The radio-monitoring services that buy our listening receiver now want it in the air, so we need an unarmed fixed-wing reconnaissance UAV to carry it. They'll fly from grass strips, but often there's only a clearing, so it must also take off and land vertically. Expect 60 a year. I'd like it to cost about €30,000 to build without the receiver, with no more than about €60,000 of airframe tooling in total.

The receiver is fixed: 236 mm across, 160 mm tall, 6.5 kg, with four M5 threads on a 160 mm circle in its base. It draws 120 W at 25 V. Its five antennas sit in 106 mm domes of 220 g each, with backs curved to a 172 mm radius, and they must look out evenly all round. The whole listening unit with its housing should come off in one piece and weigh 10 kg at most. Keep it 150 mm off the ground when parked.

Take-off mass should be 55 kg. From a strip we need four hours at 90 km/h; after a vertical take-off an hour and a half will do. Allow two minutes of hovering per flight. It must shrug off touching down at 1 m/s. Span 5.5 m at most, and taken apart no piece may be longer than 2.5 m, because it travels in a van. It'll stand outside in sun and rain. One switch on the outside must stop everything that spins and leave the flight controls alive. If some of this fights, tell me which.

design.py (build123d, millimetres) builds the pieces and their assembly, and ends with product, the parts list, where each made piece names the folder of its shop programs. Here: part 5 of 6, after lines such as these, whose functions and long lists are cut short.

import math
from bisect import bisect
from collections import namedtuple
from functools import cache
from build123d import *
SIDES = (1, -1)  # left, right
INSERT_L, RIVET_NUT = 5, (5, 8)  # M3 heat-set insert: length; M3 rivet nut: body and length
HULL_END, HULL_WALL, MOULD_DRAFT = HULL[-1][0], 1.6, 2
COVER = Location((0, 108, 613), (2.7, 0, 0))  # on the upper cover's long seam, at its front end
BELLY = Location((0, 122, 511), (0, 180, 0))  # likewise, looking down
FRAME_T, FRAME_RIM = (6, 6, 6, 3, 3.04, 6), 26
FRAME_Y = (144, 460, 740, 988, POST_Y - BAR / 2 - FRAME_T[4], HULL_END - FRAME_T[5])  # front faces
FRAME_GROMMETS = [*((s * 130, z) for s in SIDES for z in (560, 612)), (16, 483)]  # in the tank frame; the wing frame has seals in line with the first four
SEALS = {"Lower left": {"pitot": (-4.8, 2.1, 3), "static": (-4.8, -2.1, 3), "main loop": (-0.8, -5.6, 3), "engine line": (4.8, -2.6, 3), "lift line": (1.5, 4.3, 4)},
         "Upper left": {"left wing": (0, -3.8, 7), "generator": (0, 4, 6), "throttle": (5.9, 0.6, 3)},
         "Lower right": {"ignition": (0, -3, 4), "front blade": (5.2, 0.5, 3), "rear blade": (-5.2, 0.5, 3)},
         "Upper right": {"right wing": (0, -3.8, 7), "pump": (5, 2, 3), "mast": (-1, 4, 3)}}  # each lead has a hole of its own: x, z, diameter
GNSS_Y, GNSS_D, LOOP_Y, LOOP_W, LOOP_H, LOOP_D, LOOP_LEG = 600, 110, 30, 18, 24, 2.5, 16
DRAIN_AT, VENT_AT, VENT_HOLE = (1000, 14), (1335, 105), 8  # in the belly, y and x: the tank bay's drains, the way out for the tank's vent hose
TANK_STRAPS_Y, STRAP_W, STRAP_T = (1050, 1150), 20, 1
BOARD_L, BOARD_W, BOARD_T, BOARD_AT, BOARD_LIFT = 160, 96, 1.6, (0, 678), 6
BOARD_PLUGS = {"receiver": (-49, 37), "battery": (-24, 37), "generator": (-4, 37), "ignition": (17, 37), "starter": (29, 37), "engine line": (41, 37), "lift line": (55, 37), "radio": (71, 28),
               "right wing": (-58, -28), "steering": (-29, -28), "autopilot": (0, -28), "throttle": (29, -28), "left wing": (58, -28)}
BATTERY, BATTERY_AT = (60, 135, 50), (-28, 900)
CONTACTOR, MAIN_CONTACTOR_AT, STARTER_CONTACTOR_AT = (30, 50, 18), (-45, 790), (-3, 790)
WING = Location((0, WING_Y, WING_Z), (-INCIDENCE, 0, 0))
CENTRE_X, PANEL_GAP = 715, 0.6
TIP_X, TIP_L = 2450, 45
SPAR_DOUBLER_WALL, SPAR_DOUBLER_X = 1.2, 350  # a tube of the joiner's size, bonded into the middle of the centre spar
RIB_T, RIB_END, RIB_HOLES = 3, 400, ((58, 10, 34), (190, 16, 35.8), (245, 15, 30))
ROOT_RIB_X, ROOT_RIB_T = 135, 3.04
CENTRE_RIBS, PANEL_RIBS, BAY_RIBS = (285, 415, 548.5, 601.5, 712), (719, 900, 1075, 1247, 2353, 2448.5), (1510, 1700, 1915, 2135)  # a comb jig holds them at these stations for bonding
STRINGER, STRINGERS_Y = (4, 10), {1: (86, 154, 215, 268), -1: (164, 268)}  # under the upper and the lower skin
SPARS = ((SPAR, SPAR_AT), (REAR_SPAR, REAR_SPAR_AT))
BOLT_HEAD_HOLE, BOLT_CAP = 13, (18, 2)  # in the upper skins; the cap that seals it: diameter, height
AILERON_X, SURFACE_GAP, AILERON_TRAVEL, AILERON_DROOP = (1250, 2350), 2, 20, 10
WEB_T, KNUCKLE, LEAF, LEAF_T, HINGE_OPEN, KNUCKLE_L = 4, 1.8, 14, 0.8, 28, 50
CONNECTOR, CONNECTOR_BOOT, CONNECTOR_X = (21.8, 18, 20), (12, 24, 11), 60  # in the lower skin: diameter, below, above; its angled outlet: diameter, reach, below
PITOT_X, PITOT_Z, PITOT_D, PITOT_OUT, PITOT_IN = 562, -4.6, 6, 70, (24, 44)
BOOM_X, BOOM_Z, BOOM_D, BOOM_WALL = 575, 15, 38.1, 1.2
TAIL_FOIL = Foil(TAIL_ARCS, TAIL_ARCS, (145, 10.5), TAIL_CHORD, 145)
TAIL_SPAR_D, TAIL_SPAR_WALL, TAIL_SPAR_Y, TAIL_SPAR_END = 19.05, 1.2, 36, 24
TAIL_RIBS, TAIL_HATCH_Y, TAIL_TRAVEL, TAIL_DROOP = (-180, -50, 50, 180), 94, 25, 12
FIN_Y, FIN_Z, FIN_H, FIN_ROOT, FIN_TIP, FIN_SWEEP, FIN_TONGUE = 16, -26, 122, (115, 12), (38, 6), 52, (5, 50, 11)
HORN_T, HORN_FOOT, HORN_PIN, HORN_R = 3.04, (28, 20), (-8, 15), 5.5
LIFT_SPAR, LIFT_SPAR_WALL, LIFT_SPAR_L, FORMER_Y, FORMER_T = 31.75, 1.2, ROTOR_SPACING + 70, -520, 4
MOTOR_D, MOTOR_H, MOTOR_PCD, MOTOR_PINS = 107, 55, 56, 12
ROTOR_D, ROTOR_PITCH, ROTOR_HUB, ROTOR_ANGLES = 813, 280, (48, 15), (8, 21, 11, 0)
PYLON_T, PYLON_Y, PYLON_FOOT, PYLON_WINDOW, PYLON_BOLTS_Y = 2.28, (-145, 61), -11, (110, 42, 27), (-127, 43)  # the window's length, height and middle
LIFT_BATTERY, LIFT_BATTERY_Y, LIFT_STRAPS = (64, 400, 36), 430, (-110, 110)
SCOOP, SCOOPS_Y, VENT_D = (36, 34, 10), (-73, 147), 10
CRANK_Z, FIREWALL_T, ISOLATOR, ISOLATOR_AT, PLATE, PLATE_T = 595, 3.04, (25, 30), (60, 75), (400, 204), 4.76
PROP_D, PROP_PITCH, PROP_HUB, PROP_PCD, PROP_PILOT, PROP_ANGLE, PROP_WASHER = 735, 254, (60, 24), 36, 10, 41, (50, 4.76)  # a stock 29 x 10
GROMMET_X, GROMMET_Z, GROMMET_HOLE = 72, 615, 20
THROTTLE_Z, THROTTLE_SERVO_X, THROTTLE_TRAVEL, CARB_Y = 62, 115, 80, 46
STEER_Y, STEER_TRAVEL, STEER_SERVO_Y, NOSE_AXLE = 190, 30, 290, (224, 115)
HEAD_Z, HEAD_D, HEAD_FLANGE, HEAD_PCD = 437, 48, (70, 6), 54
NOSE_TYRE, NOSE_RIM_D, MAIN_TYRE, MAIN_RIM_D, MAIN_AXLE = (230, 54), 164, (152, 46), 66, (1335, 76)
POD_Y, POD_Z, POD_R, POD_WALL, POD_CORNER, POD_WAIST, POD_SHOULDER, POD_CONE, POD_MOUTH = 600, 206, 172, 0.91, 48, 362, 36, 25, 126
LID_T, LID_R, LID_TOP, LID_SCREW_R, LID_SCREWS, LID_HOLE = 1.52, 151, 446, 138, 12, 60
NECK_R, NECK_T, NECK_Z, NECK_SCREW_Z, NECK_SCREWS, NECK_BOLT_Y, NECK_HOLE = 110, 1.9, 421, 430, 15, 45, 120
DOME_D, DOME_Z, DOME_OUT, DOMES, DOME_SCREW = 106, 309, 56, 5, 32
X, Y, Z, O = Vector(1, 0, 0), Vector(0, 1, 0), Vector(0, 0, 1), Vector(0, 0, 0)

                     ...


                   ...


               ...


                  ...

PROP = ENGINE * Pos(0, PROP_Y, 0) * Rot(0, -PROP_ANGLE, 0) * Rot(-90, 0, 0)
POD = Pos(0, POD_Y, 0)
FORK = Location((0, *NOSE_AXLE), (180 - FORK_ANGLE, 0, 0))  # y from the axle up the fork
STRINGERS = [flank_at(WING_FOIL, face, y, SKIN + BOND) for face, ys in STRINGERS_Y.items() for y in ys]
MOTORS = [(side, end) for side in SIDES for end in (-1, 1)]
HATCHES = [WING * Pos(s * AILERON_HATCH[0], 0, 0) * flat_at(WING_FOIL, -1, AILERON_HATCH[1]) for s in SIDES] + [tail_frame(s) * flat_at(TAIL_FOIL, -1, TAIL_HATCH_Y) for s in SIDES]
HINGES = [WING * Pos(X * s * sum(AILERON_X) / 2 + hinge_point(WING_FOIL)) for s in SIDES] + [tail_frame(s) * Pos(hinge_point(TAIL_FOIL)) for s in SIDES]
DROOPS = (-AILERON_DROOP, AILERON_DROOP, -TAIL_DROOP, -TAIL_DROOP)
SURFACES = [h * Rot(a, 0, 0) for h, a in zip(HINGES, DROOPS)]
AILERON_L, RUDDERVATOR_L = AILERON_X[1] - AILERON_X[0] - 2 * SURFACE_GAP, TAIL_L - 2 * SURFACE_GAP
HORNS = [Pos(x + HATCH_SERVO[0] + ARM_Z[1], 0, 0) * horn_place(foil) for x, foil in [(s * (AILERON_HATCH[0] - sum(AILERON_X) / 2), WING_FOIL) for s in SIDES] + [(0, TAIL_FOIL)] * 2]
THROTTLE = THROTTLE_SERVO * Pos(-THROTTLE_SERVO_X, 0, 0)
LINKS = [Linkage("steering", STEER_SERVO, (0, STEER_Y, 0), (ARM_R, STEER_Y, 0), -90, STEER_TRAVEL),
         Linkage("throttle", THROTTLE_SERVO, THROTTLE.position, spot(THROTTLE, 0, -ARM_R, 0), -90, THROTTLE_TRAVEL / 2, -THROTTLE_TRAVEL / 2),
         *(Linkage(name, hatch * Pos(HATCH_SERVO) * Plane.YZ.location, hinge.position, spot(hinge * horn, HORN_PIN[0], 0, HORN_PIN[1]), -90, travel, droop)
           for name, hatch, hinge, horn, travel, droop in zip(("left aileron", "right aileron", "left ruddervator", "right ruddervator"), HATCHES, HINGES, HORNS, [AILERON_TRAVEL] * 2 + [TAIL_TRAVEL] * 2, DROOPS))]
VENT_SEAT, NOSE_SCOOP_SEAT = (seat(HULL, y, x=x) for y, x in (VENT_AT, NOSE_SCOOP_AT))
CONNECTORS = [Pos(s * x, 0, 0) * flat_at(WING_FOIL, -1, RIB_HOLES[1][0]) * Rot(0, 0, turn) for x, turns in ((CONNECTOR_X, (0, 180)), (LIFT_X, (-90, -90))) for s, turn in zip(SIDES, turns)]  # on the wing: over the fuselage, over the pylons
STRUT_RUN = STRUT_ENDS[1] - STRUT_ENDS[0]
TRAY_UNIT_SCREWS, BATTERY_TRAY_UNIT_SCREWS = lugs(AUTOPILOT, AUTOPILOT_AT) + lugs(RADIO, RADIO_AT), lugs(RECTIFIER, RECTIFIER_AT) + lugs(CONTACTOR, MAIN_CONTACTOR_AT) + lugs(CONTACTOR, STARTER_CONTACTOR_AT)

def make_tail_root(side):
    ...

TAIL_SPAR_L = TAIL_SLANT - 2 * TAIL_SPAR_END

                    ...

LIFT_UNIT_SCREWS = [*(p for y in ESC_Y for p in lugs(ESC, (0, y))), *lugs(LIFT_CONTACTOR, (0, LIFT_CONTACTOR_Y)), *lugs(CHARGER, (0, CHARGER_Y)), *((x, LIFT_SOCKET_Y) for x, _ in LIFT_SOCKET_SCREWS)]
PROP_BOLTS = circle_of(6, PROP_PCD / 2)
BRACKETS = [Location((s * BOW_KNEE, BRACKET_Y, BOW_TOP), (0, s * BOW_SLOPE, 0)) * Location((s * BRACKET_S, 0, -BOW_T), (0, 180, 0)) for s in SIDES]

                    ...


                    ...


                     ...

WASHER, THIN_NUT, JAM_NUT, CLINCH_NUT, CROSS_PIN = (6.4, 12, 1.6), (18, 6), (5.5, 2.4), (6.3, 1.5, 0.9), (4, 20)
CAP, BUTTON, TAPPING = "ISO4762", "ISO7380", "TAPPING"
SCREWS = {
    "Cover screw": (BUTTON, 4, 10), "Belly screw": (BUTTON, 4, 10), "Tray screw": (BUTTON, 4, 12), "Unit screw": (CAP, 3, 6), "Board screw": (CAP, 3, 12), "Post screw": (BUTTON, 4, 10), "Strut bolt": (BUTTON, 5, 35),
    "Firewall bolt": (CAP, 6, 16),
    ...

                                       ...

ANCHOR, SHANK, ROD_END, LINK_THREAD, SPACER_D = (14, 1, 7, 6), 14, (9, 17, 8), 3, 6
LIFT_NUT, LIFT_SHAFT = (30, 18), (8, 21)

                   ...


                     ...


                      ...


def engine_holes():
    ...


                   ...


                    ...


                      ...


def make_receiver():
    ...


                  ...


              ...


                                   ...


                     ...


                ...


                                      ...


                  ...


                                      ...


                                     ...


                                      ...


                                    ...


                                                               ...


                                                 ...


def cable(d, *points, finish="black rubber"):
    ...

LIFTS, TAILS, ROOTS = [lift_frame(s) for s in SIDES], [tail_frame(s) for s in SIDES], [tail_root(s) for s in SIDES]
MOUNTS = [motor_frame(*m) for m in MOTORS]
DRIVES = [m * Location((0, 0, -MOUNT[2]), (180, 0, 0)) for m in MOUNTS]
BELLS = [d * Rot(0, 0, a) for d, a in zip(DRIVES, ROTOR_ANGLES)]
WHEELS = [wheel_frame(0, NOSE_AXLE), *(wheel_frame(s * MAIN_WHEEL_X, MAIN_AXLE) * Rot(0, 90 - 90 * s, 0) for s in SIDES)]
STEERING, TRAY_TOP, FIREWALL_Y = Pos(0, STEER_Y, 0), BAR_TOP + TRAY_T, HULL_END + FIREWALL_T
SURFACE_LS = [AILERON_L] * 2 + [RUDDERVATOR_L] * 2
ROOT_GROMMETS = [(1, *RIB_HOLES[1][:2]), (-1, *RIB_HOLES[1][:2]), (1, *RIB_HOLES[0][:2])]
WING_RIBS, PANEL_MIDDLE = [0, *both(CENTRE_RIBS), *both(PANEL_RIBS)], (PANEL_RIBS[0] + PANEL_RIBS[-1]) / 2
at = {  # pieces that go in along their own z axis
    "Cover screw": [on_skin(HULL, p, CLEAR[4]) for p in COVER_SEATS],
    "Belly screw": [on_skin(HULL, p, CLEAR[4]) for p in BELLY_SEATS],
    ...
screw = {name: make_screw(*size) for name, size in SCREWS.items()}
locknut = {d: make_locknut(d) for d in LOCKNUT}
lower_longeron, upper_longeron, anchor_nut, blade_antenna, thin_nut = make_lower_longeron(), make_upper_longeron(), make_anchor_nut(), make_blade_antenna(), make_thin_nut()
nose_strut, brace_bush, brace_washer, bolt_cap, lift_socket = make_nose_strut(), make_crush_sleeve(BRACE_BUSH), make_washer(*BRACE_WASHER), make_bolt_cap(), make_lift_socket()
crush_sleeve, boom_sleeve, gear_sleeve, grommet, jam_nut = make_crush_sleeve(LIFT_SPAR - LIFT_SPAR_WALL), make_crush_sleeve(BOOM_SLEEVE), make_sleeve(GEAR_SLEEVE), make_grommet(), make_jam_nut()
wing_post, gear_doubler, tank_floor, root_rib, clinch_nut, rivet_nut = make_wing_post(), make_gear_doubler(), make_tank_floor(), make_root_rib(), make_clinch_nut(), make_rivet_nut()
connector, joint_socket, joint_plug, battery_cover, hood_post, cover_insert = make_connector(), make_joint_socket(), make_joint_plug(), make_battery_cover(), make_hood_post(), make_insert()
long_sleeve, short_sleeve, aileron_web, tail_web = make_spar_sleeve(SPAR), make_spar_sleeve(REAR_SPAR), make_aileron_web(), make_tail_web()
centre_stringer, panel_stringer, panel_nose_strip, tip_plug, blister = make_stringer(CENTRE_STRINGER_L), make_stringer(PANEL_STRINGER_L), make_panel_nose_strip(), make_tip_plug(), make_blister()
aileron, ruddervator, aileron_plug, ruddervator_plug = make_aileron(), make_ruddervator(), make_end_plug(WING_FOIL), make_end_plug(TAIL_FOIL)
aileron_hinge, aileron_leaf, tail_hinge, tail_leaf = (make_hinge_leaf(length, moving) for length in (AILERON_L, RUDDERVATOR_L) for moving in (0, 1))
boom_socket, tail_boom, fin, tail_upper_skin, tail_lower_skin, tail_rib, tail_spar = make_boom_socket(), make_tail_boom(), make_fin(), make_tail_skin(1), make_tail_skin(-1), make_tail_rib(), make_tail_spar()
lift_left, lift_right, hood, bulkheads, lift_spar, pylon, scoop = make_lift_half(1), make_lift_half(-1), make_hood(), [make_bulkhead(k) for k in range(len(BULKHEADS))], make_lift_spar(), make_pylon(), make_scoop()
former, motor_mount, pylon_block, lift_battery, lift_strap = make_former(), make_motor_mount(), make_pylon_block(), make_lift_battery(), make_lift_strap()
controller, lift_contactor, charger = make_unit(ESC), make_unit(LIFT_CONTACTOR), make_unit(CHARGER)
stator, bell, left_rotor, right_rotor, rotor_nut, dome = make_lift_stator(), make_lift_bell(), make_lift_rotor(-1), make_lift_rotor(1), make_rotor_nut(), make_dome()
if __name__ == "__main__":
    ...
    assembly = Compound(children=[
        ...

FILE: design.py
        ROOTS[0] * make_tail_root(1),  # Left tail root-1
        ROOTS[1] * make_tail_root(-1),  # Right tail root-1
        *[r * Pos(0, FIN_Y, FIN_Z - 0.1) * fin for r in ROOTS],  # Fin
        *[t * Location((-TAIL_SPAR_L / 2, TAIL_SPAR_Y, 0), (0, 90, 0)) * tail_spar for t in TAILS],  # Tail spar
        *[t * chordwise(x - RIB_T / 2) * tail_rib for t in TAILS for x in TAIL_RIBS],  # Tail rib
        *[t * across(TAIL_FOIL.hinge - KNUCKLE) * tail_web for t in TAILS],  # Tail web
        *[t * tail_upper_skin for t in TAILS],  # Tail upper skin
        *[t * tail_lower_skin for t in TAILS],  # Tail lower skin
        *[p * blister for p in at["Tail blister"]],  # Tail blister
        *[p * ruddervator for p in SURFACES[2:]],  # Ruddervator
        *[p * chordwise(x) * ruddervator_plug for p, h in zip(SURFACES[2:], HORNS[2:]) for x in (h.position.X - HORN_FOOT[1] / 2, RUDDERVATOR_L / 2 - RIB_T, -RUDDERVATOR_L / 2)],  # Ruddervator plug
        *[p * tail_hinge for p in HINGES[2:]],  # Tail hinge
        *[p * tail_leaf for p in SURFACES[2:]],  # Tail hinge leaf
        *[f * Rot(0, 0, 90) * lift_spar for f in LIFTS],  # Lift spar
        *[p * crush_sleeve for p in at["Crush sleeve"]],  # Crush sleeve
        *[f * chordwise(x) * pylon for f in LIFTS for x in (LIFT_SPAR / 2, -LIFT_SPAR / 2 - PYLON_T)],  # Pylon
        *[p * pylon_block for p in at["Pylon block"]],  # Pylon block
        *[p * screw["Pylon bolt"] for p in at["Pylon bolt"]],  # Pylon bolt
        *[p * locknut[5] for p in at["Pylon nut"]],  # Pylon nut
        *[f * across(FORMER_Y + FORMER_T) * former for f in LIFTS],  # Front former
        *[f * bulkheads[0] for f in LIFTS],  # Hood bulkhead
        *[f * bulkheads[1] for f in LIFTS],  # Fuse bulkhead
        *[f * bulkheads[2] for f in LIFTS],  # Battery bulkhead
        *[f * bulkheads[3] for f in LIFTS],  # Rear bulkhead
        *[f * hood_post for f in LIFTS],  # Hood post
        *[p * cover_insert for p in at["Cover insert"]],  # Cover insert
        *[p * rivet_nut for p in at["Rivet nut"]],  # Rivet nut
        *[p * lift_contactor for p in at["Lift contactor"]],  # Lift contactor
        *[p * charger for p in at["Lift charger"]],  # Lift charger
        *[p * controller for p in at["Motor controller"]],  # Motor controller
        *[p * lift_socket for p in at["Battery socket"]],  # Battery socket
        *[p * lift_battery for p in at["Lift battery"]],  # Lift battery
        *[p * Pos(0, y, 0) * lift_strap for p in at["Lift battery"] for y in LIFT_STRAPS],  # Lift battery strap
        *[p * motor_mount for p in MOUNTS],  # Motor mount
        *[p * stator for p in DRIVES],  # Lift motor
        *[p * bell for p in BELLS],  # Lift motor bell
        *[p * screw["Motor screw"] for p in at["Motor screw"]],  # Motor screw
        *[p * screw["Mount bolt"] for p in at["Mount bolt"]],  # Mount bolt
        *[p * locknut[5] for p in at["Mount nut"]],  # Mount nut
        *[p * left_rotor for p in at["Left-hand rotor"]],  # Left-hand rotor
        *[p * right_rotor for p in at["Right-hand rotor"]],  # Right-hand rotor
        *[p * rotor_nut for p in at["Rotor nut"]],  # Rotor nut
        *[f * lift_left for f in LIFTS],  # Lift boom left half
        *[f * lift_right for f in LIFTS],  # Lift boom right half
        *[p * hood for p in at["Hood"]],  # Hood
        *[p * screw["Hood screw"] for p in at["Hood screw"]],  # Hood screw
        *[p * battery_cover for p in at["Battery cover"]],  # Battery cover
        *[p * screw["Battery cover screw"] for p in at["Battery cover screw"]],  # Battery cover screw
        *[f * scoop_place(y) * scoop for f in LIFTS for y in SCOOPS_Y],  # Air scoop
        POD * make_pod_neck(),  # Pod neck-1
        POD * make_pod_lid(),  # Pod lid-1
        POD * make_pod_tub(),  # Pod tub-1
        POD * Pos(0, 0, POD_Z + POD_WALL) * make_receiver(),  # Receiver-1
        *[p * dome for p in at["Dome"]],  # Dome
        *[p * screw["Neck bolt"] for p in at["Neck bolt"]],  # Neck bolt
        *[p * screw["Neck screw"] for p in at["Neck screw"]],  # Neck screw
        *[p * anchor_nut for p in at["Neck nut"]],  # Neck nut
        *[p * screw["Lid screw"] for p in at["Lid screw"]],  # Lid screw
        *[p * screw["Dome screw"] for p in at["Dome screw"]],  # Dome screw
        *[p * screw["Receiver screw"] for p in at["Receiver screw"]],  # Receiver screw
    ])

    def fit(name, block=0, size=None, first=0, travel=None):
        """The steps that bring copies in along their own axes."""
        size, steps = size or len(at[name]), {}
        for k in range(first + block * size, first + (block + 1) * size):
            steps.setdefault(tuple(numbers(way(at[name][k], Z))), []).append(copy(name, k))
        return [put(names, come, travel or (SCREWS[name][2] + 6 if name in SCREWS else 24)) for come, names in steps.items()]

    def through_the_mouth(name, first, clear, inward):
        return [{"put": [copy(name, k)], "path": [numbers(way(p, Z) * clear), numbers(Vector(-p.position.X, POD_Y - p.position.Y).normalized() * inward), [0, 0, 170]]} for k, p in enumerate(at[name]) if k >= first]

    def pushrod(k, rod):
        link = LINKS[k]
        ends = [put(copy(name, 2 * k + e), -way(link.eyes[e], X), 12) for e in (0, 1) for name in ("Rod nut", "Rod end")]
        return [*aside(f"{link.name} pushrod", [put(rod), *ends], link.axis, 8), *fit("Link screw", k, 2, travel=10)]

    def servo_on_hatch(k):
        steps = [put(copy("Servo hatch", k)), put([copy("Servo", k + 2), copy("Servo arm", k + 2)], way(HATCHES[k], Z), 45), *fit("Lug screw", k, 4)]
        return [*aside(f"{LINKS[k + 2].name} hatch", steps, -way(HATCHES[k], Z), 40), *fit("Hatch screw", k, 4)]

    def hang_surface(k, name, hinge_name):
        frame, j = SURFACES[k], k % 2
        steps = [put(copy(name, j)), put(copy(f"{name} plug", 3 * j), way(frame, X), SURFACE_LS[k]),
                 *(put(copy(f"{name} plug", 3 * j + 1 + e), way(frame, X) * s, 10) for e, s in enumerate(SIDES)), put(copy("Horn", k), way(frame * HORNS[k], Z), 10),
                 put([copy(hinge_name, j), copy(f"{hinge_name} leaf", j)], -way(frame, Y), 20)]
        return [*aside(f"{LINKS[k + 2].name} surface", steps, way(HINGES[k], Y), 130), *servo_on_hatch(k), *pushrod(k + 2, copy(f"{name} rod", j))]

    def wheel(k, hub, tyre):
        axis = way(WHEELS[k], Z)
        bearings = [put([copy("Wheel bearing outer", 2 * k + e), copy("Wheel bearing inner", 2 * k + e)], axis * s, 30) for e, s in enumerate(SIDES)]
        return [put(hub), put(tyre, axis, 60), bearings[0], put(copy("Axle spacer", k), -axis, 50), bearings[1]]

    def plug_in(k): return put(copy("Wing connector", k), -way(WING * CONNECTORS[k], Z), 30)
    def wing_ribs(xs): return [copy("Wing rib", WING_RIBS.index(x)) for x in xs]
    def over_the_tank(names, rise): return {"put": names, "path": [[0, 0, rise], [0, 170, 0], [0, 0, 100]]}

    def spar_fittings(first, count):
        return [*(step for name in ("Long sleeve", "Short sleeve", "Front load plate", "Rear load plate") for step in fit(name, 0, count, first, 70)),
                put([copy(name, first + k) for name in ("Front spar seat", "Rear spar seat") for k in range(count)], -WING_UP, 40)]

    def wing_panel(k):
        s, side = SIDES[k], ("Left", "Right")[k]
        ribs = sorted([*zip(PANEL_RIBS, wing_ribs(s * x for x in PANEL_RIBS)), *zip(BAY_RIBS, copies("Bay rib", k, 4))])
        steps = [put([copy("Panel spar", k), copy("Panel rear spar", k)]), *(put(rib, X * s, TIP_X + 10 - x) for x, rib in ribs),
                 *spar_fittings(2 + k, 1), put(copy("Joiner", k), -X * s, 270), put(copy("Lock block", k), -X * s, 40), put(copy("Rear joiner", k), -X * s, 170),
                 put(copy("Joint plug", k), -X * s, 30), put(copy("Aileron web", k), WING_Y_WAY, 100), *fit("Panel stringer", k, len(STRINGERS)), put(copy("Panel nose strip", k), -WING_Y_WAY, 30),
                 *aside(f"{side} lower skin", [put(f"{side} lower skin-1"), put(copy("Hatch ring", k), WING_UP, 20)], -WING_UP, 60), plug_in(2 + k), put(f"{side} upper skin-1", WING_UP, 80),
                 put(copy("Tip plug", k), X * s, 20), put(f"{side} wing tip-1", X * s, 20), *hang_surface(k, "Aileron", "Aileron hinge")]
        return aside(f"{side} wing panel", steps, X * s, 380)

    def tail_panel(k):
        frame, side = TAILS[k], ("Left", "Right")[k]
        steps = [put(copy("Tail spar", k)), *(put(rib, way(frame, X), TAIL_SPAR_L) for rib in copies("Tail rib", k, 4)), put(copy("Tail web", k), way(frame, Y), 20),
                 put(copy("Tail lower skin", k), -way(frame, Z), 30), put(copy("Hatch ring", 2 + k), way(frame, Z), 50), put(copy("Tail upper skin", k), way(frame, Z), 30), *fit("Tail blister", k, 2),
                 *hang_surface(2 + k, "Ruddervator", "Tail hinge")]
        outward = way(frame, X) * SIDES[k]
        return [*aside(f"{side} tail panel", steps, outward, 40), put(f"{side} tail root-1", outward, 60), put(copy("Fin", k), -WING_UP, 20)]

    def lift_boom(k):
        f = LIFTS[k]
        aft, up = way(f, Y), way(f, Z)
        motors = [step for m in (2 * k, 2 * k + 1) for step in aside(f"lift motor {m + 1}", [put([copy("Lift motor", m), copy("Lift motor bell", m)]), put(copy("Motor mount", m), up, 10), *fit("Motor screw", m, 4, travel=60)], -up, 10)]
        holders = [("Hood post", 1, -aft, 20), ("Hood bulkhead", 2, -aft, 360), ("Fuse bulkhead", 2, aft, 660), ("Battery bulkhead", 2, aft, 220), ("Rear bulkhead", 2, aft, 100)]
        threaded = [aside(f"{name.lower()} {k + 1}", [put(copy(name, k)), *fit("Cover insert", 0, count, 9 * k + max(2 * n - 1, 0), 10)], come, travel) for n, (name, count, come, travel) in enumerate(holders)]
        steps = [put(copy("Lift spar", k)), *fit("Crush sleeve", k, 6, travel=40), *fit("Rivet nut", k, BOOM_SCREWS), put(copy("Front former", k), -aft, 640), *sum(threaded[1:] + threaded[:1], []),
                 put(copy("Pylon", 2 * k), X, 20), put(copies("Pylon block", k, 2), -X, 40), put(copy("Pylon", 2 * k + 1), -X, 20), *fit("Pylon bolt", k, 6), *fit("Pylon nut", k, 6), *motors, *fit("Mount bolt", k, 4),
                 *({"put": copies("Mount nut", m, 2)[e:e + 1], "path": [numbers(-up * 12), numbers(aft * s * 30)]} for m in (2 * k, 2 * k + 1) for e, s in enumerate(SIDES)),
                 *(step for name, count in (("Motor controller", 2), ("Lift contactor", 1), ("Lift charger", 1), ("Battery socket", 1)) for step in fit(name, k, count)), *fit("Unit screw", k, BOOM_SCREWS, TRAY_SCREWS, 26),
                 put(copy("Lift boom left half", k), X, 100), put(copy("Lift boom right half", k), -X, 100), put(copies("Air scoop", k, 2), -up, 20), *fit("Lift battery", k, 1, travel=70), wound(copies("Lift battery strap", k, 2)),
                 *fit("Hood", k, 1, travel=70), *fit("Hood screw", k, 3), *fit("Battery cover", k, 1, travel=40), *fit("Battery cover screw", k, 6),
                 *fit("Left-hand rotor", k, 1, travel=40), *fit("Right-hand rotor", k, 1, travel=40), *fit("Rotor nut", k, 2)]
        return [*aside(f"lift boom {k + 1}", steps, -WING_UP, 60), *fit("Lift boom bolt", k, 1, travel=90), *fit("Rear wing bolt", 2 + k, 1, travel=80)]

    WING_UP, WING_Y_WAY = way(WING, Z), way(WING, Y)
    POWER_SCREWS, BOOM_SCREWS = len(BATTERY_TRAY_UNIT_SCREWS), len(LIFT_UNIT_SCREWS)
    TRAY_SCREWS = len(TRAY_UNIT_SCREWS) + POWER_SCREWS
    SEAL_COPIES = [f"{name} cable seal-1" for name in SEALS]
    FRAMES = [f"{name} frame-1" for name in ("Nose", "Front bay", "Rear bay", "Wing", "Tank", "End")]
    HALVES, LINERS = ["Left fuselage half-1", "Right fuselage half-1"], ["Left liner-1", "Right liner-1"]
    CENTRE_SPARS, CENTRE_SKINS, CENTRE_RIB_COPIES = ["Centre spar-1", "Centre rear spar-1"], ["Centre upper skin-1", "Centre lower skin-1"], copies("Root rib", 0, 2) + wing_ribs([0, *both(CENTRE_RIBS)])
    ROTORS = ["Left-hand rotor-1", "Right-hand rotor-1", "Right-hand rotor-2", "Left-hand rotor-2"]
    ROTOR_NAMES = [f"{('left', 'right')[side < 0]} {('rear', 'front')[end < 0]} rotor" for side, end in MOTORS]
    RODS = ["Steering rod-1", "Throttle rod-1", *copies("Aileron rod", 0, 2), *copies("Ruddervator rod", 0, 2)]
    WORKED = ["nose leg", "throttle lever", *(link.name for link in LINKS[2:])]
    SURFACE_NAMES = [("Aileron", "Aileron hinge")] * 2 + [("Ruddervator", "Tail hinge")] * 2

    order = [
        put(copies("Lower longeron", 0, 2)), *(put(FRAMES[k], -Y, FRAME_Y[k] - FRAME_Y[0] + 20) for k in (3, 2, 1, 0)), put(SEAL_COPIES, -Y, 10), put("Tank floor-1", Z, 30),
        *aside("tank frame", [put(FRAMES[4]), put(copies("Wing post", 0, 2), Y, 20), *fit("Post screw"), *fit("Grommet", 0, 5, 2, 10)], Y, 230), put(FRAMES[5], Y, 20),
        put("Tank floor-2", Z, 30), put(copies("Gear doubler", 0, 2), -Z, 20), put(copies("Upper longeron", 0, 2), WING_Y_WAY, 680),
        *aside("steering", [put("Steering head-1"), *(put([copy("Steering bearing outer", k), copy("Steering bearing inner", k)], -Z * s, 20) for k, s in enumerate(SIDES)), put("Steering shaft-1", -Z, 110),
                            put("Nose floor-1", Z, 30), *fit("Head screw"), put("Steering arm-1", Z, 30), *fit("Cross pin"), put(["Servo-1", "Servo arm-1"], Z, 45), *fit("Servo screw", 0, 4), *pushrod(0, RODS[0])], Z, 380),
        *aside("avionics", [put("Avionics tray-1"), *fit("Clinch nut", 0, 8, travel=6), *fit("Board spacer"), put("Power board-1", Z, 10), *fit("Board screw"), put(["Autopilot-1", "Radio-1"], Z, 20), *fit("Unit screw", 0, 4)], Z, 330),
        *aside("power", [put("Battery tray-1"), *fit("Clinch nut", 0, POWER_SCREWS, 8, 6), put(["Rectifier-1", "Main contactor-1", "Starter contactor-1", "Flight battery-1"], Z, 20), *fit("Unit screw", 0, POWER_SCREWS, 4),
                         wound(["Battery strap-1"])], Z, 320), *fit("Tray screw"),
        put(copies("Nose strut", 0, 2), -STRUT_RUN.normalized(), 620), *fit("Strut bolt"), *fit("Strut nut"),
        put("Pod neck-1", -Z, 60), *fit("Neck bolt"),
        *(step for k, s in enumerate(SIDES) for step in aside(f"liner {k + 1}", [put(LINERS[k]), *fit("Anchor nut", k, 6, travel=10)], X * s, 100)), put("Rear sill-1", Z, 150),
        *aside("left half", [put(HALVES[0]), put("Loop block-1", -X, 40), {"put": ["Front sill-1"], "path": [numbers(Y * 20), numbers(-X * 160)]}, put("Vent bush-1", way(VENT_SEAT, Z), 15), *fit("Tow loop"), *fit("Stop switch"), *fit("Starter plug"), *fit("Blade antenna"), *fit("Fitting nut", 0, 4, 1)], X, 220),
        *aside("right half", [put(HALVES[1]), *fit("Fuel filler"), *fit("Fitting nut", 0, 1)], -X, 220),
        put("Belly panel-1", way(BELLY, Z), 130), *fit("Belly screw"), put("Nose scoop-1", way(NOSE_SCOOP_SEAT, Z), 20),
        *aside("nose gear", [put("Nose leg-1"), *aside("nose wheel", [*wheel(0, "Nose wheel-1", "Nose tyre-1"), put("Axle spacer-4", -X, 30), put("Axle spacer-5", X, 30)], -way(FORK, Y), 140),
                             *fit("Nose axle"), *fit("Axle nut", 0, 1, travel=40)], -Z, 50),
        put("Steering block-1", -Z, 25), *fit("Leg screw", travel=40), *fit("Block bolt"), *fit("Block nut"), *fit("Gear sleeve", travel=40),
        *aside("main gear", [put("Gear bow-1"), put("Axle plate-1", X, 20), put("Axle plate-2", -X, 20), *fit("Axle plate bolt"), *fit("Axle plate nut"),
                             *(step for k, s in enumerate(SIDES) for step in (put(copy("Axle cone", k), X * s, 20), *aside(f"main wheel {k + 1}", wheel(1 + k, copy("Main hub", k), copy("Main tyre", k)), X * s, 60))),
                             *fit("Main axle"), *fit("Axle nut", 0, 2, 1), *(put(copy("Brace bracket", k), way(b, Z), 20) for k, b in enumerate(BRACKETS)), *fit("Bracket bolt"), *fit("Bracket nut"), put("Gear keel-1", -Y, 80),
                             *(step for k in range(2) for step in aside(f"brace {k + 1}", [put(copy("Brace", k)), *fit("Brace bush", k, 2, travel=6)], -Z, 40)), *fit("Brace washer"), *fit("Brace bolt"), *fit("Brace nut")], -Z, 40),
        *fit("Gear washer"), *fit("Gear bolt"),
        put("Fuel tank-1", Y, 420), wound(copies("Tank strap", 0, 2)), over_the_tank(copies("Tank fitting", 0, 3), 32), over_the_tank(["Vent valve-1"], 20),
        *aside("centre section", [put(CENTRE_SPARS), put("Spar doubler-1", X, CENTRE_X + SPAR_DOUBLER_X + 10), put(wing_ribs([0]), X, CENTRE_X + 10), *(put(copy("Root rib", k), X * s, CENTRE_X) for k, s in enumerate(SIDES)), *fit("Grommet", 0, 3, 7, 10),
                                  *(put(name, X * s, CENTRE_X + 40 - x) for k, s in enumerate(SIDES) for x, name in sorted([*zip(CENTRE_RIBS, wing_ribs(s * x for x in CENTRE_RIBS)), (BOOM_X, copy("Boom socket", k))])),
                                  *fit("Joint socket", travel=170), put("Pitot holder-1", X, 20), *spar_fittings(0, 2), *fit("Centre stringer"), put("Centre nose strip-1", -WING_Y_WAY, 30),
                                  put(CENTRE_SKINS[1], -WING_UP, 60), plug_in(0), plug_in(1), put(CENTRE_SKINS[0], WING_UP, 80),
                                  *aside("mast", [put("Mast-1"), put("Mast bush-1", -WING_UP, 10), *fit("Mast head")], WING_UP, 50), *fit("Pitot tube", travel=70), *fit("Pitot cover", travel=45)], way(WING * Rot(6, 0, 0), Y), 360),
        *fit("Front wing bolt", travel=100), *fit("Rear wing bolt", 0, 2, travel=80),
        *aside("firewall", [put("Firewall-1"), *fit("Grommet", 0, 2, travel=10), *fit("Isolator"), *fit("Isolator screw", 0, 4), put("Fuel pump-1", -Y, 20), *fit("Unit screw", 0, 2, TRAY_SCREWS + 2 * BOOM_SCREWS + 2)], Y, 50), *fit("Firewall bolt"),
        *aside("engine module", [put(["Engine-1", "Crankshaft-1"]), *fit("Rocker cover"), *fit("Rocker screw"), *fit("Plug cap"), put(["Carburettor-1", "Throttle lever-1"], Z, 40), put("Silencer-1", -Z, 30), *fit("Flange screw"),
                                 *aside("engine plate", [put("Engine plate-1"), put(["Servo-2", "Servo arm-2"], Y, 45), *fit("Servo screw", 1, 4, travel=7), put("Ignition unit-1", Y, 20), *fit("Unit screw", 0, 2, TRAY_SCREWS + 2 * BOOM_SCREWS)], -Y, 40),
                                 *fit("Engine bolt"), *pushrod(1, RODS[1])], Y, 130),
        *fit("Isolator screw", 1, 4), *fit("Propeller", travel=40), *fit("Propeller washer"), *fit("Propeller bolt"),
        *wing_panel(0), *wing_panel(1), *fit("Lock bolt", travel=30),
        *aside("tail", [put("Tail apex-1"), *tail_panel(0), *tail_panel(1),
                        *(step for k in range(2) for step in aside(f"tail boom {k + 1}", [put(copy("Tail boom", k)), *fit("Boom sleeve", k, 2, travel=50), put(copy("Joint plug", 2 + k), -WING_Y_WAY, 30)], -WING_Y_WAY, 120)),
                        *fit("Boom bolt", 1, 2), *fit("Boom nut", 1, 2)], WING_Y_WAY, 170),
        *fit("Boom bolt", 0, 2), *fit("Boom nut", 0, 2), *lift_boom(0), *lift_boom(1), *fit("Bolt cap"),
        *aside("pod", [put("Pod tub-1"), *through_the_mouth("Anchor nut", LID_SCREWS, 8, 40), *fit("Dome"), *through_the_mouth("Dome screw", 0, 12, 70),
                        put("Receiver-1", Z, 230), *fit("Receiver screw"), *aside("lid", [put("Pod lid-1"), *fit("Neck nut", travel=10)], Z, 40), *fit("Lid screw")], -Z, 40),
        *fit("Neck screw"),
        *aside("cover", [put("Upper cover-1"), *fit("Satellite antenna"), *fit("Fitting nut", 5, 1)], way(COVER, Z), 220), *fit("Cover screw")]

    def stringer_joins(stringers, skins, ribs): return glued(stringers, ribs) + paired(stringers, [skin for skin, ys in zip(skins, STRINGERS_Y.values()) for _ in ys])

    SPAR_FITTINGS = (("Long sleeve", "Front load plate", "Front spar seat"), ("Short sleeve", "Rear load plate", "Rear spar seat"))
    joins = [
        *glued(FRAMES, copies("Lower longeron", 0, 2)), *glued(FRAMES[2:], copies("Upper longeron", 0, 2)), *glued(copies("Tank floor", 0, 2), copies("Lower longeron", 0, 2)),
        *glued(copies("Wing post", 0, 2), FRAMES[4:5]), *paired(copies("Gear doubler", 0, 2), copies("Lower longeron", 0, 2)),
        *glued(copies("Clinch nut", 0, 8), ["Avionics tray-1"], "press"), *glued([copy("Clinch nut", 8 + k) for k in range(POWER_SCREWS)], ["Battery tray-1"], "press"),
        *glued(LINERS, FRAMES[:3]), *glued(HALVES, FRAMES[3:]), *paired(HALVES, LINERS), [*HALVES, "glue"], *glued(["Front sill-1", "Rear sill-1"], HALVES), *glued(["Tow loop-1", HALVES[0]], ["Loop block-1"]),
        *(join for k in range(2) for join in glued(copies("Anchor nut", k, 6), LINERS[k:k + 1])), *glued(copies("Anchor nut", 1, LID_SCREWS), ["Pod tub-1"]),
        *glued(copies("Neck nut", 0, NECK_SCREWS), ["Pod lid-1"]),
        *paired(copies("Grommet", 0, 10), ["Firewall-1"] * 2 + FRAMES[4:5] * 5 + [copy("Root rib", s < 0) for s, *_ in ROOT_GROMMETS], "press"), *glued(SEAL_COPIES, FRAMES[3:4], "press"),
        *paired(copies("Bolt cap", 0, 8), [f"{part} upper skin-1" for part in ("Centre", "Centre", "Left", "Right") for _ in SPARS], "press"),
        *glued(copies("Tank fitting", 0, 3), ["Fuel tank-1"], "press"), ["Vent valve-1", "Tank fitting-3", "press"], *glued(copies("Plug cap", 0, 2), ["Engine-1"], "press"),
        *glued(copies("Tank strap", 0, 2), ["Fuel tank-1", *copies("Lower longeron", 0, 2)], "tie"), *glued(["Battery strap-1"], ["Flight battery-1", "Battery tray-1"], "tie"),
        *glued(copies("Steering bearing outer", 0, 2), ["Steering head-1"], "press"), *glued(copies("Steering bearing inner", 0, 2), ["Steering shaft-1"], "press"), ["Cross pin-1", "Steering shaft-1", "press"],
        *(join for k, hub in enumerate(("Nose wheel-1", "Main hub-1", "Main hub-2")) for join in glued(copies("Wheel bearing outer", k, 2), [hub], "press")),
        ["Nose tyre-1", "Nose wheel-1", "press"], *paired(copies("Main tyre", 0, 2), copies("Main hub", 0, 2), "press"),
        *glued(CENTRE_RIB_COPIES, CENTRE_SPARS + CENTRE_SKINS), [*CENTRE_SKINS, "glue"], *glued(copies("Boom socket", 0, 2), CENTRE_SPARS[1:] + CENTRE_SKINS),
        *(join for k, s in enumerate(SIDES) for join in glued(wing_ribs(s * x for x in CENTRE_RIBS[2:4]), [copy("Boom socket", k)])), *glued(copies("Wing connector", 0, 2), CENTRE_SKINS[1:]),
        *paired(copies("Joint socket", 0, 4), wing_ribs(both(CENTRE_RIBS[-1:])) + copies("Boom socket", 0, 2)), *paired(copies("Joint plug", 0, 4), wing_ribs(both(PANEL_RIBS[:1])) + copies("Tail boom", 0, 2)),
        *(join for names, spar in zip(SPAR_FITTINGS, CENTRE_SPARS) for name in names for join in glued(copies(name, 0, 2), [spar])), ["Spar doubler-1", CENTRE_SPARS[0], "glue"],
        *glued(["Centre nose strip-1"], CENTRE_SKINS + CENTRE_RIB_COPIES), *stringer_joins(copies("Centre stringer", 0, len(STRINGERS)), CENTRE_SKINS, copies("Root rib", 0, 2) + wing_ribs([0, *both(CENTRE_RIBS[:3])])),
        ["Mast-1", CENTRE_SPARS[1], "glue"], ["Mast head-1", "Mast-1", "glue"], ["Mast bush-1", "Mast-1", "press"], ["Vent bush-1", HALVES[0], "press"], ["Nose scoop-1", "Belly panel-1", "glue"],
        ["Pitot holder-1", *wing_ribs(CENTRE_RIBS[2:3]), "glue"], ["Pitot tube-1", "Pitot holder-1", "glue"], ["Pitot cover-1", "Pitot tube-1", "press"]]
    for k, side in enumerate(("Left", "Right")):
        skins, spars, tail_skins = [f"{side} upper skin-1", f"{side} lower skin-1"], [copy("Panel spar", k), copy("Panel rear spar", k)], [copy("Tail upper skin", k), copy("Tail lower skin", k)]
        halves, ribs = [copy("Lift boom left half", k), copy("Lift boom right half", k)], wing_ribs(SIDES[k] * x for x in PANEL_RIBS) + copies("Bay rib", k, 4)
        formers_here = [copy(name, k) for name in ("Front former", "Hood bulkhead", "Fuse bulkhead", "Battery bulkhead", "Rear bulkhead")]
        joins += [*glued(ribs, spars[:1] + skins), *glued(ribs[:4], spars[1:]), [copy("Wing connector", 2 + k), skins[1], "glue"], [*skins, "glue"], *glued([copy("Aileron web", k)], copies("Bay rib", k, 4) + skins), *glued([f"{side} wing tip-1"], skins),
                  *glued([f"{side} wing tip-1", ribs[len(PANEL_RIBS) - 1]], [copy("Tip plug", k)]), *glued([copy("Panel nose strip", k)], skins + ribs), *stringer_joins(copies("Panel stringer", k, len(STRINGERS)), skins, ribs),
                  *([copy(name, 2 + k), spar, "glue"] for names, spar in zip(SPAR_FITTINGS, spars) for name in names), *paired([copy("Joiner", k), copy("Rear joiner", k)], spars), [copy("Lock block", k), copy("Joiner", k), "glue"],
                  [copy("Hatch ring", k), skins[1], "glue"], [copy("Aileron hinge", k), copy("Aileron web", k), "glue"],
                  *glued(copies("Tail rib", k, 4) + ["Tail apex-1", f"{side} tail root-1"], [copy("Tail spar", k), *tail_skins]), [*tail_skins, "glue"], *glued([copy("Tail web", k)], copies("Tail rib", k, 4) + tail_skins),
                  *glued([copy("Hatch ring", 2 + k), *copies("Tail blister", k, 2)], tail_skins[1:]), [copy("Tail hinge", k), copy("Tail web", k), "glue"], [copy("Fin", k), f"{side} tail root-1", "glue"],
                  *glued(formers_here, [copy("Lift spar", k), *halves]), [*halves, "glue"], *glued(copies("Air scoop", k, 2), halves),
                  *glued([*copies("Crush sleeve", k, 6), copy("Hood post", k)], [copy("Lift spar", k)]), *glued(copies("Boom sleeve", k, 2), [copy("Tail boom", k)]), *glued(copies("Rivet nut", k, BOOM_SCREWS), [copy("Lift spar", k)], "crimp"),
                  *paired(copies("Cover insert", k, 9), [copy("Hood post", k), *(name for name in formers_here[1:] for _ in SIDES)], "press"),
                  *glued(copies("Lift battery strap", k, 2), [copy("Lift battery", k), copy("Lift spar", k)], "tie")]
    for k, (name, hinge_name) in enumerate(SURFACE_NAMES):
        joins += glued([*copies(f"{name} plug", k % 2, 3), copy("Horn", k), copy(f"{hinge_name} leaf", k % 2)], [copy(name, k % 2)])

    bodies = {
        "airframe": copies("Lower longeron", 0, 2),
        "nose leg": ["Nose leg-1", "Steering shaft-1", "Steering arm-1", "Cross pin-1", "Steering block-1", "Block bolt-1", "Block nut-1", "Leg screw-1", "Nose axle-1", "Axle nut-1", "Link screw-2",
                     *copies("Steering bearing inner", 0, 2), *copies("Wheel bearing inner", 0, 2), "Axle spacer-1", "Axle spacer-4", "Axle spacer-5"],
        "nose wheel": ["Nose wheel-1", "Nose tyre-1", *copies("Wheel bearing outer", 0, 2)],
        **{f"{side} wheel": [copy("Main hub", k), copy("Main tyre", k), *copies("Wheel bearing outer", 1 + k, 2)] for k, side in enumerate(("left", "right"))},
        "propeller": ["Crankshaft-1", "Propeller-1", "Propeller washer-1", *copies("Propeller bolt", 0, len(PROP_BOLTS))],
        "throttle lever": ["Throttle lever-1", "Link screw-4"],
        **{name: [copy("Lift motor bell", k), ROTORS[k], copy("Rotor nut", k)] for k, name in enumerate(ROTOR_NAMES)},
        **{LINKS[k + 2].name: [copy(name, k % 2), *copies(f"{name} plug", k % 2, 3), copy("Horn", k), copy(f"{hinge_name} leaf", k % 2), copy("Link screw", 2 * k + 5)] for k, (name, hinge_name) in enumerate(SURFACE_NAMES)},
        **{f"{link.name} arm": [copy("Servo arm", k), copy("Link screw", 2 * k)] for k, link in enumerate(LINKS)},
        **{f"{link.name} rod": [RODS[k], *copies("Rod end", k, 2), *copies("Rod nut", k, 2)] for k, link in enumerate(LINKS)}}

    joints = [
        hinge("steering", "airframe", "nose leg", STEERING * Pos(0, 0, HEAD_Z), Z, range=[-STEER_TRAVEL, STEER_TRAVEL]),
        hinge("nose wheel", "nose leg", "nose wheel", WHEELS[0], Z),
        *(hinge(f"{side} wheel", "airframe", f"{side} wheel", w, Z * s) for side, w, s in zip(("left", "right"), WHEELS[1:], SIDES)),
        hinge("propeller", "airframe", "propeller", PROP, Z),
        hinge("throttle", "airframe", "throttle lever", THROTTLE, Z, range=[0, THROTTLE_TRAVEL]),
        *(hinge(name, "airframe", name, frame, Z) for name, frame in zip(ROTOR_NAMES, DRIVES)),
        *(hinge(link.name, "airframe", link.name, frame, X, range=[-travel - droop, travel - droop]) for link, frame, travel, droop in zip(LINKS[2:], HINGES, [AILERON_TRAVEL] * 2 + [TAIL_TRAVEL] * 2, DROOPS)),
        *(hinge(f"{link.name} arm", "airframe", f"{link.name} arm", link.servo, Z) for link in LINKS),
        *(hinge(f"{link.name} rod", f"{link.name} arm", f"{link.name} rod", link.eyes[0], Z) for link in LINKS)]

    GREY, BLACK, BLUE, SILVER, BARE, WOOD = "#b4b9bb paint", "#1c1c1e anodised aluminium", "#1f4fa0 anodised aluminium", "#c9ccce anodised aluminium", "aluminium", "birch"
    PLATE_ALLOY, STRONG_ALLOY, SHEET, SOFT_SHEET = "aluminium 6061-T6", "aluminium 7075-T6", "aluminium 5052-H32", "aluminium 3003-H14"
    MADE = {
        ("ASA", GREY): ("Left fuselage half", "Right fuselage half", "Upper cover", "Belly panel", "Left wing tip", "Right wing tip", "Aileron", "Ruddervator", "Tail upper skin", "Tail lower skin",
                        "Lift boom left half", "Lift boom right half", "Hood", "Battery cover"),
        ("ASA", "grey plastic"): ("Left liner", "Right liner", "Front sill", "Rear sill", "Centre nose strip", "Panel nose strip"),
        ("plywood", WOOD): ("Nose frame", "Front bay frame", "Rear bay frame", "Wing frame", "End frame", "Tank floor", "Wing rib", "Bay rib", "Aileron web", "Tail rib", "Tail web", "Front former", "Tip plug"),
        ("spruce", "spruce"): ("Centre stringer", "Panel stringer"),
        ("plywood", GREY): ("Centre upper skin", "Centre lower skin", "Left upper skin", "Left lower skin", "Right upper skin", "Right lower skin", "Aileron plug", "Ruddervator plug"),
        ("PA12", GREY): ("Boom socket", "Tail apex", "Left tail root", "Right tail root", "Fin", "Servo hatch", "Tail blister", "Nose scoop"),
        ("PA12", "black plastic"): ("Hood post", "Hood bulkhead", "Battery bulkhead", "Fuse bulkhead", "Rear bulkhead", "Air scoop", "Pitot holder", "Loop block"),
        ("PA6", "white plastic"): ("Fuel tank",),
        ("FR4", "green"): ("Power board",),
        ("stainless steel 304", "stainless steel"): ("Tow loop", "Brace bush"),
        ("alloy steel 42CrMo4", "zinc steel"): ("Steering shaft",),
        (PLATE_ALLOY, GREY): ("Mast", "Brace bracket"),
        (PLATE_ALLOY, BARE): ("Lower longeron", "Upper longeron", "Tank frame", "Wing post", "Gear doubler", "Firewall", "Nose strut", "Root rib", "Centre rear spar", "Panel spar", "Panel rear spar", "Rear joiner", "Lock block",
                              "Long sleeve", "Short sleeve", "Gear sleeve", "Crush sleeve", "Boom sleeve", "Hatch ring", "Tail spar", "Motor mount", "Steering arm", "Axle spacer", "Main hub", "Propeller washer",
                              "Front load plate", "Rear load plate", "Front spar seat", "Rear spar seat", "Pylon", "Pylon block"),
        (PLATE_ALLOY, BLACK): ("Engine plate", "Tail boom"),
        (STRONG_ALLOY, SILVER): ("Centre spar", "Spar doubler", "Joiner", "Lift spar", "Nose floor"),
        (STRONG_ALLOY, BLACK): ("Axle plate", "Axle cone", "Brace"),
        (PLATE_ALLOY, BLUE): ("Steering head", "Steering block"),
        (SHEET, BARE): ("Avionics tray", "Battery tray", "Horn"),
        (SHEET, BLACK): ("Gear keel",),
        (STRONG_ALLOY, GREY): ("Gear bow",),
        ("aluminium A356", GREY): ("Nose leg",),
        (SOFT_SHEET, "#b9b9bd paint"): ("Pod tub",),
        (SOFT_SHEET, "#8c9092 paint"): ("Pod lid", "Pod neck")}
    LOCKS = {**dict.fromkeys(("Tray screw", "Unit screw", "Board screw", "Post screw", "Firewall bolt", "Head screw", "Leg screw", "Servo screw", "Isolator screw", "Engine bolt", "Rocker screw", "Flange screw",
                              "Propeller bolt", "Motor screw", "Neck bolt", "Receiver screw"), "thread lock"),
             **dict.fromkeys(("Gear bolt", "Front wing bolt", "Rear wing bolt", "Lift boom bolt", "Lock bolt", "Hatch screw", "Hood screw", "Battery cover screw", "Dome screw"), "nylon patch")}  # liquid lock would craze the ASA
    SHANK_THREAD = [thread_hole(O, -Z, 12, SHANK)]
    ENGINE_NAME, SERVO_NAME = "petrol motor, four-stroke flat twin 100 cm3, 7 N m, 7000 rpm, with 300 W starter-generator", "brushless servo 40 x 20, 25 V, 3 N m, with magnetic encoder"
    MOTOR_NAME, CARB_NAME = f"brushless outrunner motor {MOTOR_D} x {MOTOR_H}, 44 V 7500 W, 13 N m, with encoder", "diaphragm carburettor 16 mm"
    pieces = {
        **{name: made(name.lower().replace(" ", "_"), *kind) for kind, names in MADE.items() for name in names},
        **{name: {"bought": f"{kind} {d}x{length}" if kind == TAPPING else f"{kind} M{d}x{length}", "finish": "stainless steel", **({"lock": LOCKS[name]} if name in LOCKS else {})}
           for name, (kind, d, length) in SCREWS.items()},
        "Main axle": {"bought": f"{CAP} M10x{SCREWS['Main axle'][2]} 12.9", "finish": "zinc flake steel"},
        "Gear bolt": {"bought": f"{CAP} M6x{SCREWS['Gear bolt'][2]} 10.9", "finish": "zinc flake steel", "lock": LOCKS["Gear bolt"]},
        "Brace bolt": {"bought": f"{BUTTON} M5x{SCREWS['Brace bolt'][2]} 10.9", "finish": "zinc steel"},
        **{name: {"bought": "ISO7040 M5"} for name in ("Strut nut", "Block nut", "Bracket nut", "Brace nut", "Boom nut", "Pylon nut", "Mount nut")},
        **{f"{name} rod": {"bought": f"ROD M3x{LINKS[k].rod_length}"} for name, k in (("Steering", 0), ("Throttle", 1), ("Aileron", 2), ("Ruddervator", 4))},
        **{f"{name} bearing {ring}": {"bought": f"BEARING {size}"} for name, size in (("Steering", 6203), ("Wheel", 6000)) for ring in ("outer", "inner")},
        **{name + part: bought(f"continuous hinge {length:.0f} x {LEAF}", "aluminium", BARE, round(0.043 * length)) for name, length in (("Aileron hinge", AILERON_L), ("Tail hinge", RUDDERVATOR_L)) for part in ("", " leaf")},
        **{name: {**bought(f"hook-and-loop strap {STRAP_W} wide", "fabric", "black fabric", grams), "flexible": True} for name, grams in (("Tank strap", 14), ("Battery strap", 6), ("Lift battery strap", 5))},
        "Axle plate nut": {"bought": "ISO7040 M6"}, "Axle nut": {"bought": "ISO7040 M10"}, "Fitting nut": {"bought": "ISO4035 M12x1"}, "Gear washer": {"bought": "ISO7089 M6"},
        "Rod nut": {"bought": "ISO4032 M3"}, "Cover insert": {"bought": f"INSERT M3x{INSERT_L}"}, "Clinch nut": {"bought": "CLINCH M3"},
        "Rivet nut": bought("countersunk rivet nut M3", "aluminium", BARE, 0.3, [thread_hole(O, -Z, 3, RIVET_NUT[1])]),
        "Cross pin": bought(f"slotted spring pin {CROSS_PIN[0]} x {CROSS_PIN[1]}, ISO 8752", "spring steel", "blackened steel", 1.3),
        "Wing connector": bought("circular connector with angled bayonet plug, for power, signal, coax and hoses", "PA6-GF30", "black plastic", 22),
        "Joint socket": bought("keyed blind-mate connector, socket with floating insert, 8 poles 10 A", "PA6-GF30", "black plastic", 15),
        "Joint plug": bought("keyed blind-mate connector, plug, 8 poles 10 A", "PA6-GF30", "black plastic", 17),
        "Main contactor": bought("solid-state contactor 32 V 60 A with 40 A fuse", "aluminium", BLACK, 60),
        "Starter contactor": bought("solid-state contactor 32 V 30 A that blocks both ways, with 20 A fuse", "aluminium", BLACK, 60),
        "Lift contactor": bought("solid-state contactor 60 V 350 A with pre-charge, isolated input and 350 A fuse", "aluminium", BLACK, 150),
        "Battery socket": bought("shrouded blade connector for a drop-in battery, socket 60 V 350 A with balance contacts", "PA6-GF30", "black plastic", 45),
        "Lift charger": bought("step-up charger with balancer, 25 V to 12 cells, 50 W", "aluminium", BARE, 70),
        "Vent valve": bought("roll-over vent valve with float, for petrol", "acetal (POM)", "black plastic", 8),
        **{name: bought("bonded self-locking anchor nut M4", "stainless steel", "stainless steel", 2, [thread_hole(O, Z, 4, ANCHOR[3])]) for name in ("Anchor nut", "Neck nut")},
        "Grommet": bought(f"grommet for a hole of {GROMMET_HOLE}", "rubber NBR", "black rubber", 2),
        **{f"{name} cable seal": bought(f"split cable seal for a hole of {GROMMET_HOLE}, leads of " + ", ".join(str(d) for *_, d in holes.values()), "rubber NBR", "black rubber", 3) for name, holes in SEALS.items()},
        "Bolt cap": bought(f"sealing cap for a hole of {BOLT_HEAD_HOLE}", "rubber EPDM", "#b4b9bb rubber", 0.4),
        "Brace washer": bought("large washer M5, ISO 7093", "stainless steel", "stainless steel", 1.5),
        "Vent bush": bought(f"cable bush for a hole of {VENT_HOLE}", "rubber NBR", "black rubber", 0.3),
        "Mast bush": bought("cable bush for a bore of 7", "rubber NBR", "black rubber", 0.3),
        "Board spacer": bought(f"spacer {SPACER_D} x {BOARD_LIFT}", "aluminium", BARE, 0.4),
        "Fuel filler": bought("self-closing fuel coupling M12 x 1 with elbow barb", "brass", "brass", 45, male=SHANK_THREAD),
        "Stop switch": bought("sealed latching stop switch M12 x 1, two poles, 30 V 3 A", "stainless steel", "stainless steel", 20, male=SHANK_THREAD),
        "Starter plug": bought("sealed screw-locked safety plug M12 x 1, eight poles, with three bridges", "stainless steel", "stainless steel", 15, male=SHANK_THREAD),
        "Blade antenna": bought("blade antenna M12 x 1", "ABS", "black plastic", 20, male=SHANK_THREAD),
        "Satellite antenna": bought(f"GNSS antenna {GNSS_D} mm, M12 x 1", "ABS", "dark grey plastic", 110, male=SHANK_THREAD),
        "Tank fitting": bought("push-in tank bush with hose barb", "rubber NBR", "black rubber", 4),
        "Autopilot": bought("autopilot 5 V 4 W with inertial unit, barometer, compass, airspeed sensor and two CAN ports", "aluminium", BLACK, 120),
        "Radio": bought("telemetry radio 25 V 10 W", "aluminium", BARE, 130),
        "Rectifier": bought("starter-generator controller and charger 25 V 300 W", "aluminium", BLACK, 210),
        "Fuel pump": bought("self-priming fuel pump with filter 25 V 8 W", "aluminium", BARE, 120),
        "Ignition unit": bought("twin ignition unit 25 V 12 W", "aluminium", BLACK, 90),
        "Motor controller": bought("motor controller 44 V 200 A with isolated CAN", "aluminium", BLACK, 145),

        "Flight battery": bought("lithium battery 25 V 5 Ah with protection and thermistor", "PVC", "blue plastic", 800),
        "Lift battery": bought("lithium battery 44 V 7 Ah, 350 A, with protection, thermistor and blade plug", "PVC", "blue plastic", 1980),
        "Isolator": bought(f"rubber mount {ISOLATOR[0]} x {ISOLATOR[1]}, M6 in steel ends", "steel", "black rubber", 32, isolator_holes()),
        "Engine": bought(ENGINE_NAME, "aluminium", "dark grey paint", 3700, engine_holes()),
        "Crankshaft": bought(ENGINE_NAME, "steel", BLACK, 1100, crank_holes()),
        "Rocker cover": bought("rocker cover of the engine", "aluminium", BARE, 80),
        "Plug cap": bought("spark plug cap", "silicone", "#1f5fc0 plastic", 20),
        "Carburettor": bought(CARB_NAME, "aluminium", BARE, 140),
        "Throttle lever": bought(CARB_NAME, "steel", "zinc steel", 14, lever_holes()),
        "Silencer": bought("silencer with headers", "stainless steel", "blackened steel", 420),
        "Propeller": bought(f"carbon pusher propeller {PROP_D} x {PROP_PITCH}, left-hand", "carbon fibre", "black plastic", 220),
        "Left-hand rotor": bought(f"carbon propeller {ROTOR_D} x {ROTOR_PITCH}, left-hand", "carbon fibre", "black plastic", 110),
        "Right-hand rotor": bought(f"carbon propeller {ROTOR_D} x {ROTOR_PITCH}, right-hand", "carbon fibre", "black plastic", 110),
        "Lift motor": bought(MOTOR_NAME, "aluminium", BLACK, 645, stator_holes()),
        "Lift motor bell": bought(MOTOR_NAME, "aluminium", BLACK, 445, male=[thread_hole((0, 0, MOTOR_H + ROTOR_HUB[1] - 3), Z, 8, LIFT_SHAFT[1] + 3)]),
        "Rotor nut": bought("self-locking propeller nut M8", "aluminium", "#c0281e anodised aluminium", 13, [thread_hole(O, Z, 8, LIFT_NUT[1])]),
        "Servo": bought(SERVO_NAME, "aluminium", BLACK, 66),
        "Servo arm": bought(SERVO_NAME, "aluminium", BARE, 6, lever_holes()),
        "Rod end": bought("rod end M3, 4 mm eye", "brass", "brass", 3, rod_end_holes()),
        "Link screw": {**bought("shoulder screw 4 x 5.2, M3", "stainless steel", "stainless steel", 1.4, male=[thread_hole(O, -Z, 3, LINK_THREAD)]), "lock": "thread lock"},
        "Pitot tube": bought(f"pitot-static tube {PITOT_D} mm", "aluminium", BARE, 9),
        "Pitot cover": bought("pitot cover with tag", "silicone", "#c0281e plastic", 6),  # pulled off before flight
        "Mast head": bought("antenna head", "ABS", "light grey plastic", 8),
        "Nose wheel": bought(f"five-spoke wheel {NOSE_RIM_D}", "PA6-GF30", "black plastic", 290),
        "Nose tyre": bought(f"tyre {NOSE_TYRE[0]} x {NOSE_TYRE[1]}", "rubber", "#7f8886 rubber", 400),
        "Main tyre": bought(f"ribbed tyre {MAIN_TYRE[0]} x {MAIN_TYRE[1]}", "rubber", "black rubber", 270),
        "Receiver": bought("receiver unit 25 V 120 W", "aluminium", BLACK, 6500, receiver_holes()),
        "Dome": bought(f"antenna in a radome {DOME_D} mm", "ABS", "white plastic", 220, dome_holes())}

    def plug(name):
        x, y = BOARD_PLUGS[name]
        return [(x, BOARD_AT[1] + y, TRAY_TOP + BOARD_LIFT + BOARD_T + z) for z in (8, 36)]

    def socket(size, place, x=0, y=0): return [(place[0] + x, place[1] + y, TRAY_TOP + size[2] + z) for z in (26, 2)]
    def through_slots(side, z): return [(side * 120, FRAME_Y[2] + FRAME_T[2] / 2 + d, z) for d in (-12, 12)]
    def through_grommet(k, dx, dz, frames=(3, 4)): return [(FRAME_GROMMETS[k][0] + dx, FRAME_Y[n] + d, FRAME_GROMMETS[k][1] + dz) for n in frames for d in (-14, 14)]
    def through_seal(lead, frames=(3, 4)): return next(through_grommet(k, *holes[lead][:2], frames) for k, holes in enumerate(SEALS.values()) if lead in holes)
    def inside(place): return [spot(place, 0, 0, -SHANK), spot(place, 0, 0, -SHANK - 6)]
    def within(frame, *points): return [spot(frame, *p) for p in points]
    def through_firewall(side, dx, dz): return [(side * (GROMMET_X + x), y, GROMMET_Z + dz) for x, y in ((42, 1345), (dx + 4, HULL_END - 17), (dx, HULL_END - 5), (dx, FIREWALL_Y + 5))]
    def at_boot(k, out, dy=0): return spot(WING * CONNECTORS[k], CONNECTOR_BOOT[1] + out, dy, -CONNECTOR_BOOT[2])

    def up_to_wing(k, dy):
        """With a loop of slack beside the tank: the plug is mated by hand while the wing is held 150 mm off its seat."""
        s = SIDES[k]
        return [*((s * (128 + dy), y, z) for y, z in ((1240, 590), (1300, 586), (1332, 612), (1326, 650), (1290, 664))), (s * 114, 1264 + dy, 670), (s * 100, 1258 + dy, 686), at_boot(k, 6, s * dy / 2), at_boot(k, 0, s * dy / 2)]

    def in_wing(k, dx, dy): return spot(WING * CONNECTORS[k], 0, 0, CONNECTOR[2]) + way(WING, (dx, dy, 0))
    def along_wing(side, start, end, y, z): return within(WING, *((side * x, y, z) for x in (ROOT_RIB_X - 20, ROOT_RIB_X + 20, *CENTRE_RIBS, *PANEL_RIBS, *BAY_RIBS) if start < x < end))

    # Flight rail, 25 V, 26 A with every servo stalled: the flight battery, through the main contactor and its 40 A fuse, and the 300 W generator, through its controller and the starter contactor with its 20 A fuse, feed the power board.
    #   The board's fuses: receiver 7.5 A; 4 A for each servo and each lift charger; engine line 2 A; 1 A each for the radio, the 5 V converter and the lift line. Its small plugs all latch, and no two plugs are alike.
    #   Servos (2.5 A each, driver and encoder inside): power and a pulse line of their own from the board, by the two wing harnesses and the steering and throttle cables.
    #   Autopilot: 5 V 1 A from the board; pitot and static pressure by two hoses, the satellite antenna by coax. Radio: data from the autopilot and the receiver; the mast and both blades by coax.
    # Safety: the engine line and the lift line each run from a plug of their own on the board through one pole of the stop switch and one bridge of the starter plug, and back. The plug's third bridge closes the main contactor.
    #   The engine line is the supply of the ignition and the fuel pump, and closes the starter contactor. The lift line, on doubled cores and contacts, closes both lift contactors; each boom's branch has a resistor, so that a short there drops nothing else.
    #   With the stop switch latched the engine stops and can't be cranked, and the rotors are dead, while the servos stay powered. With the plug pulled the battery is off as well, and the generator can't feed the board.
    #   For running the engine with the rotors disarmed, a plug without the lift bridge goes in its place.
    #   The autopilot starts the engine through the controller, and cuts the ignition and the pump in their return. Ignition: timed by the Hall sensor on the crankcase.
    # Lift rail, 44 V: in each boom a battery (350 A) drops into a socket, and feeds two controllers (200 A) through a contactor with pre-charge and a 350 A fuse.
    #   Single silicone leads: 25 mm2 (10 across) a pole from the socket, 16 mm2 (8) a pole to each controller, 10 mm2 (6.5) a phase to each motor, beside its encoder's cable.
    #   Each boom has a CAN bus of its own, ended by 120 ohms on the board and in the front controller. The wing harness brings it, the lift line and the charger's 25 V.
    #   As drawn it takes off upright at 68 kg at most, with 3 kg of fuel, and from a runway at 74 kg with a full tank. At 68 kg the rotors give 1.6 times its weight with the nose level,
    #   and the batteries hold a hover for two and a half minutes: a take-off and two landings, before the chargers have put anything back.
    # Fuel stays behind the wing frame: the pump draws it through the tank's roof, and the tank breathes through a roll-over valve and a hose that ends on the left gear leg, outboard of and below the exhaust
    FILL_PORT, FEED_PORT, VENT_PORT = at["Tank fitting"]
    cables = [
        cable(8, (BATTERY_AT[0] - 8, BATTERY_AT[1] - BATTERY[1] / 2, 548), (MAIN_CONTACTOR_AT[0] + 2, MAIN_CONTACTOR_AT[1] + 22, 546), socket(CONTACTOR, MAIN_CONTACTOR_AT, 0, 8)[1], finish="red rubber"),
        cable(8, socket(CONTACTOR, MAIN_CONTACTOR_AT, 0, -8)[1], (MAIN_CONTACTOR_AT[0] + 2, MAIN_CONTACTOR_AT[1] - 22, 554), *plug("battery")[::-1], finish="red rubber"),
        cable(6, *plug("generator"), *socket(CONTACTOR, STARTER_CONTACTOR_AT, -2, -8), finish="red rubber"),
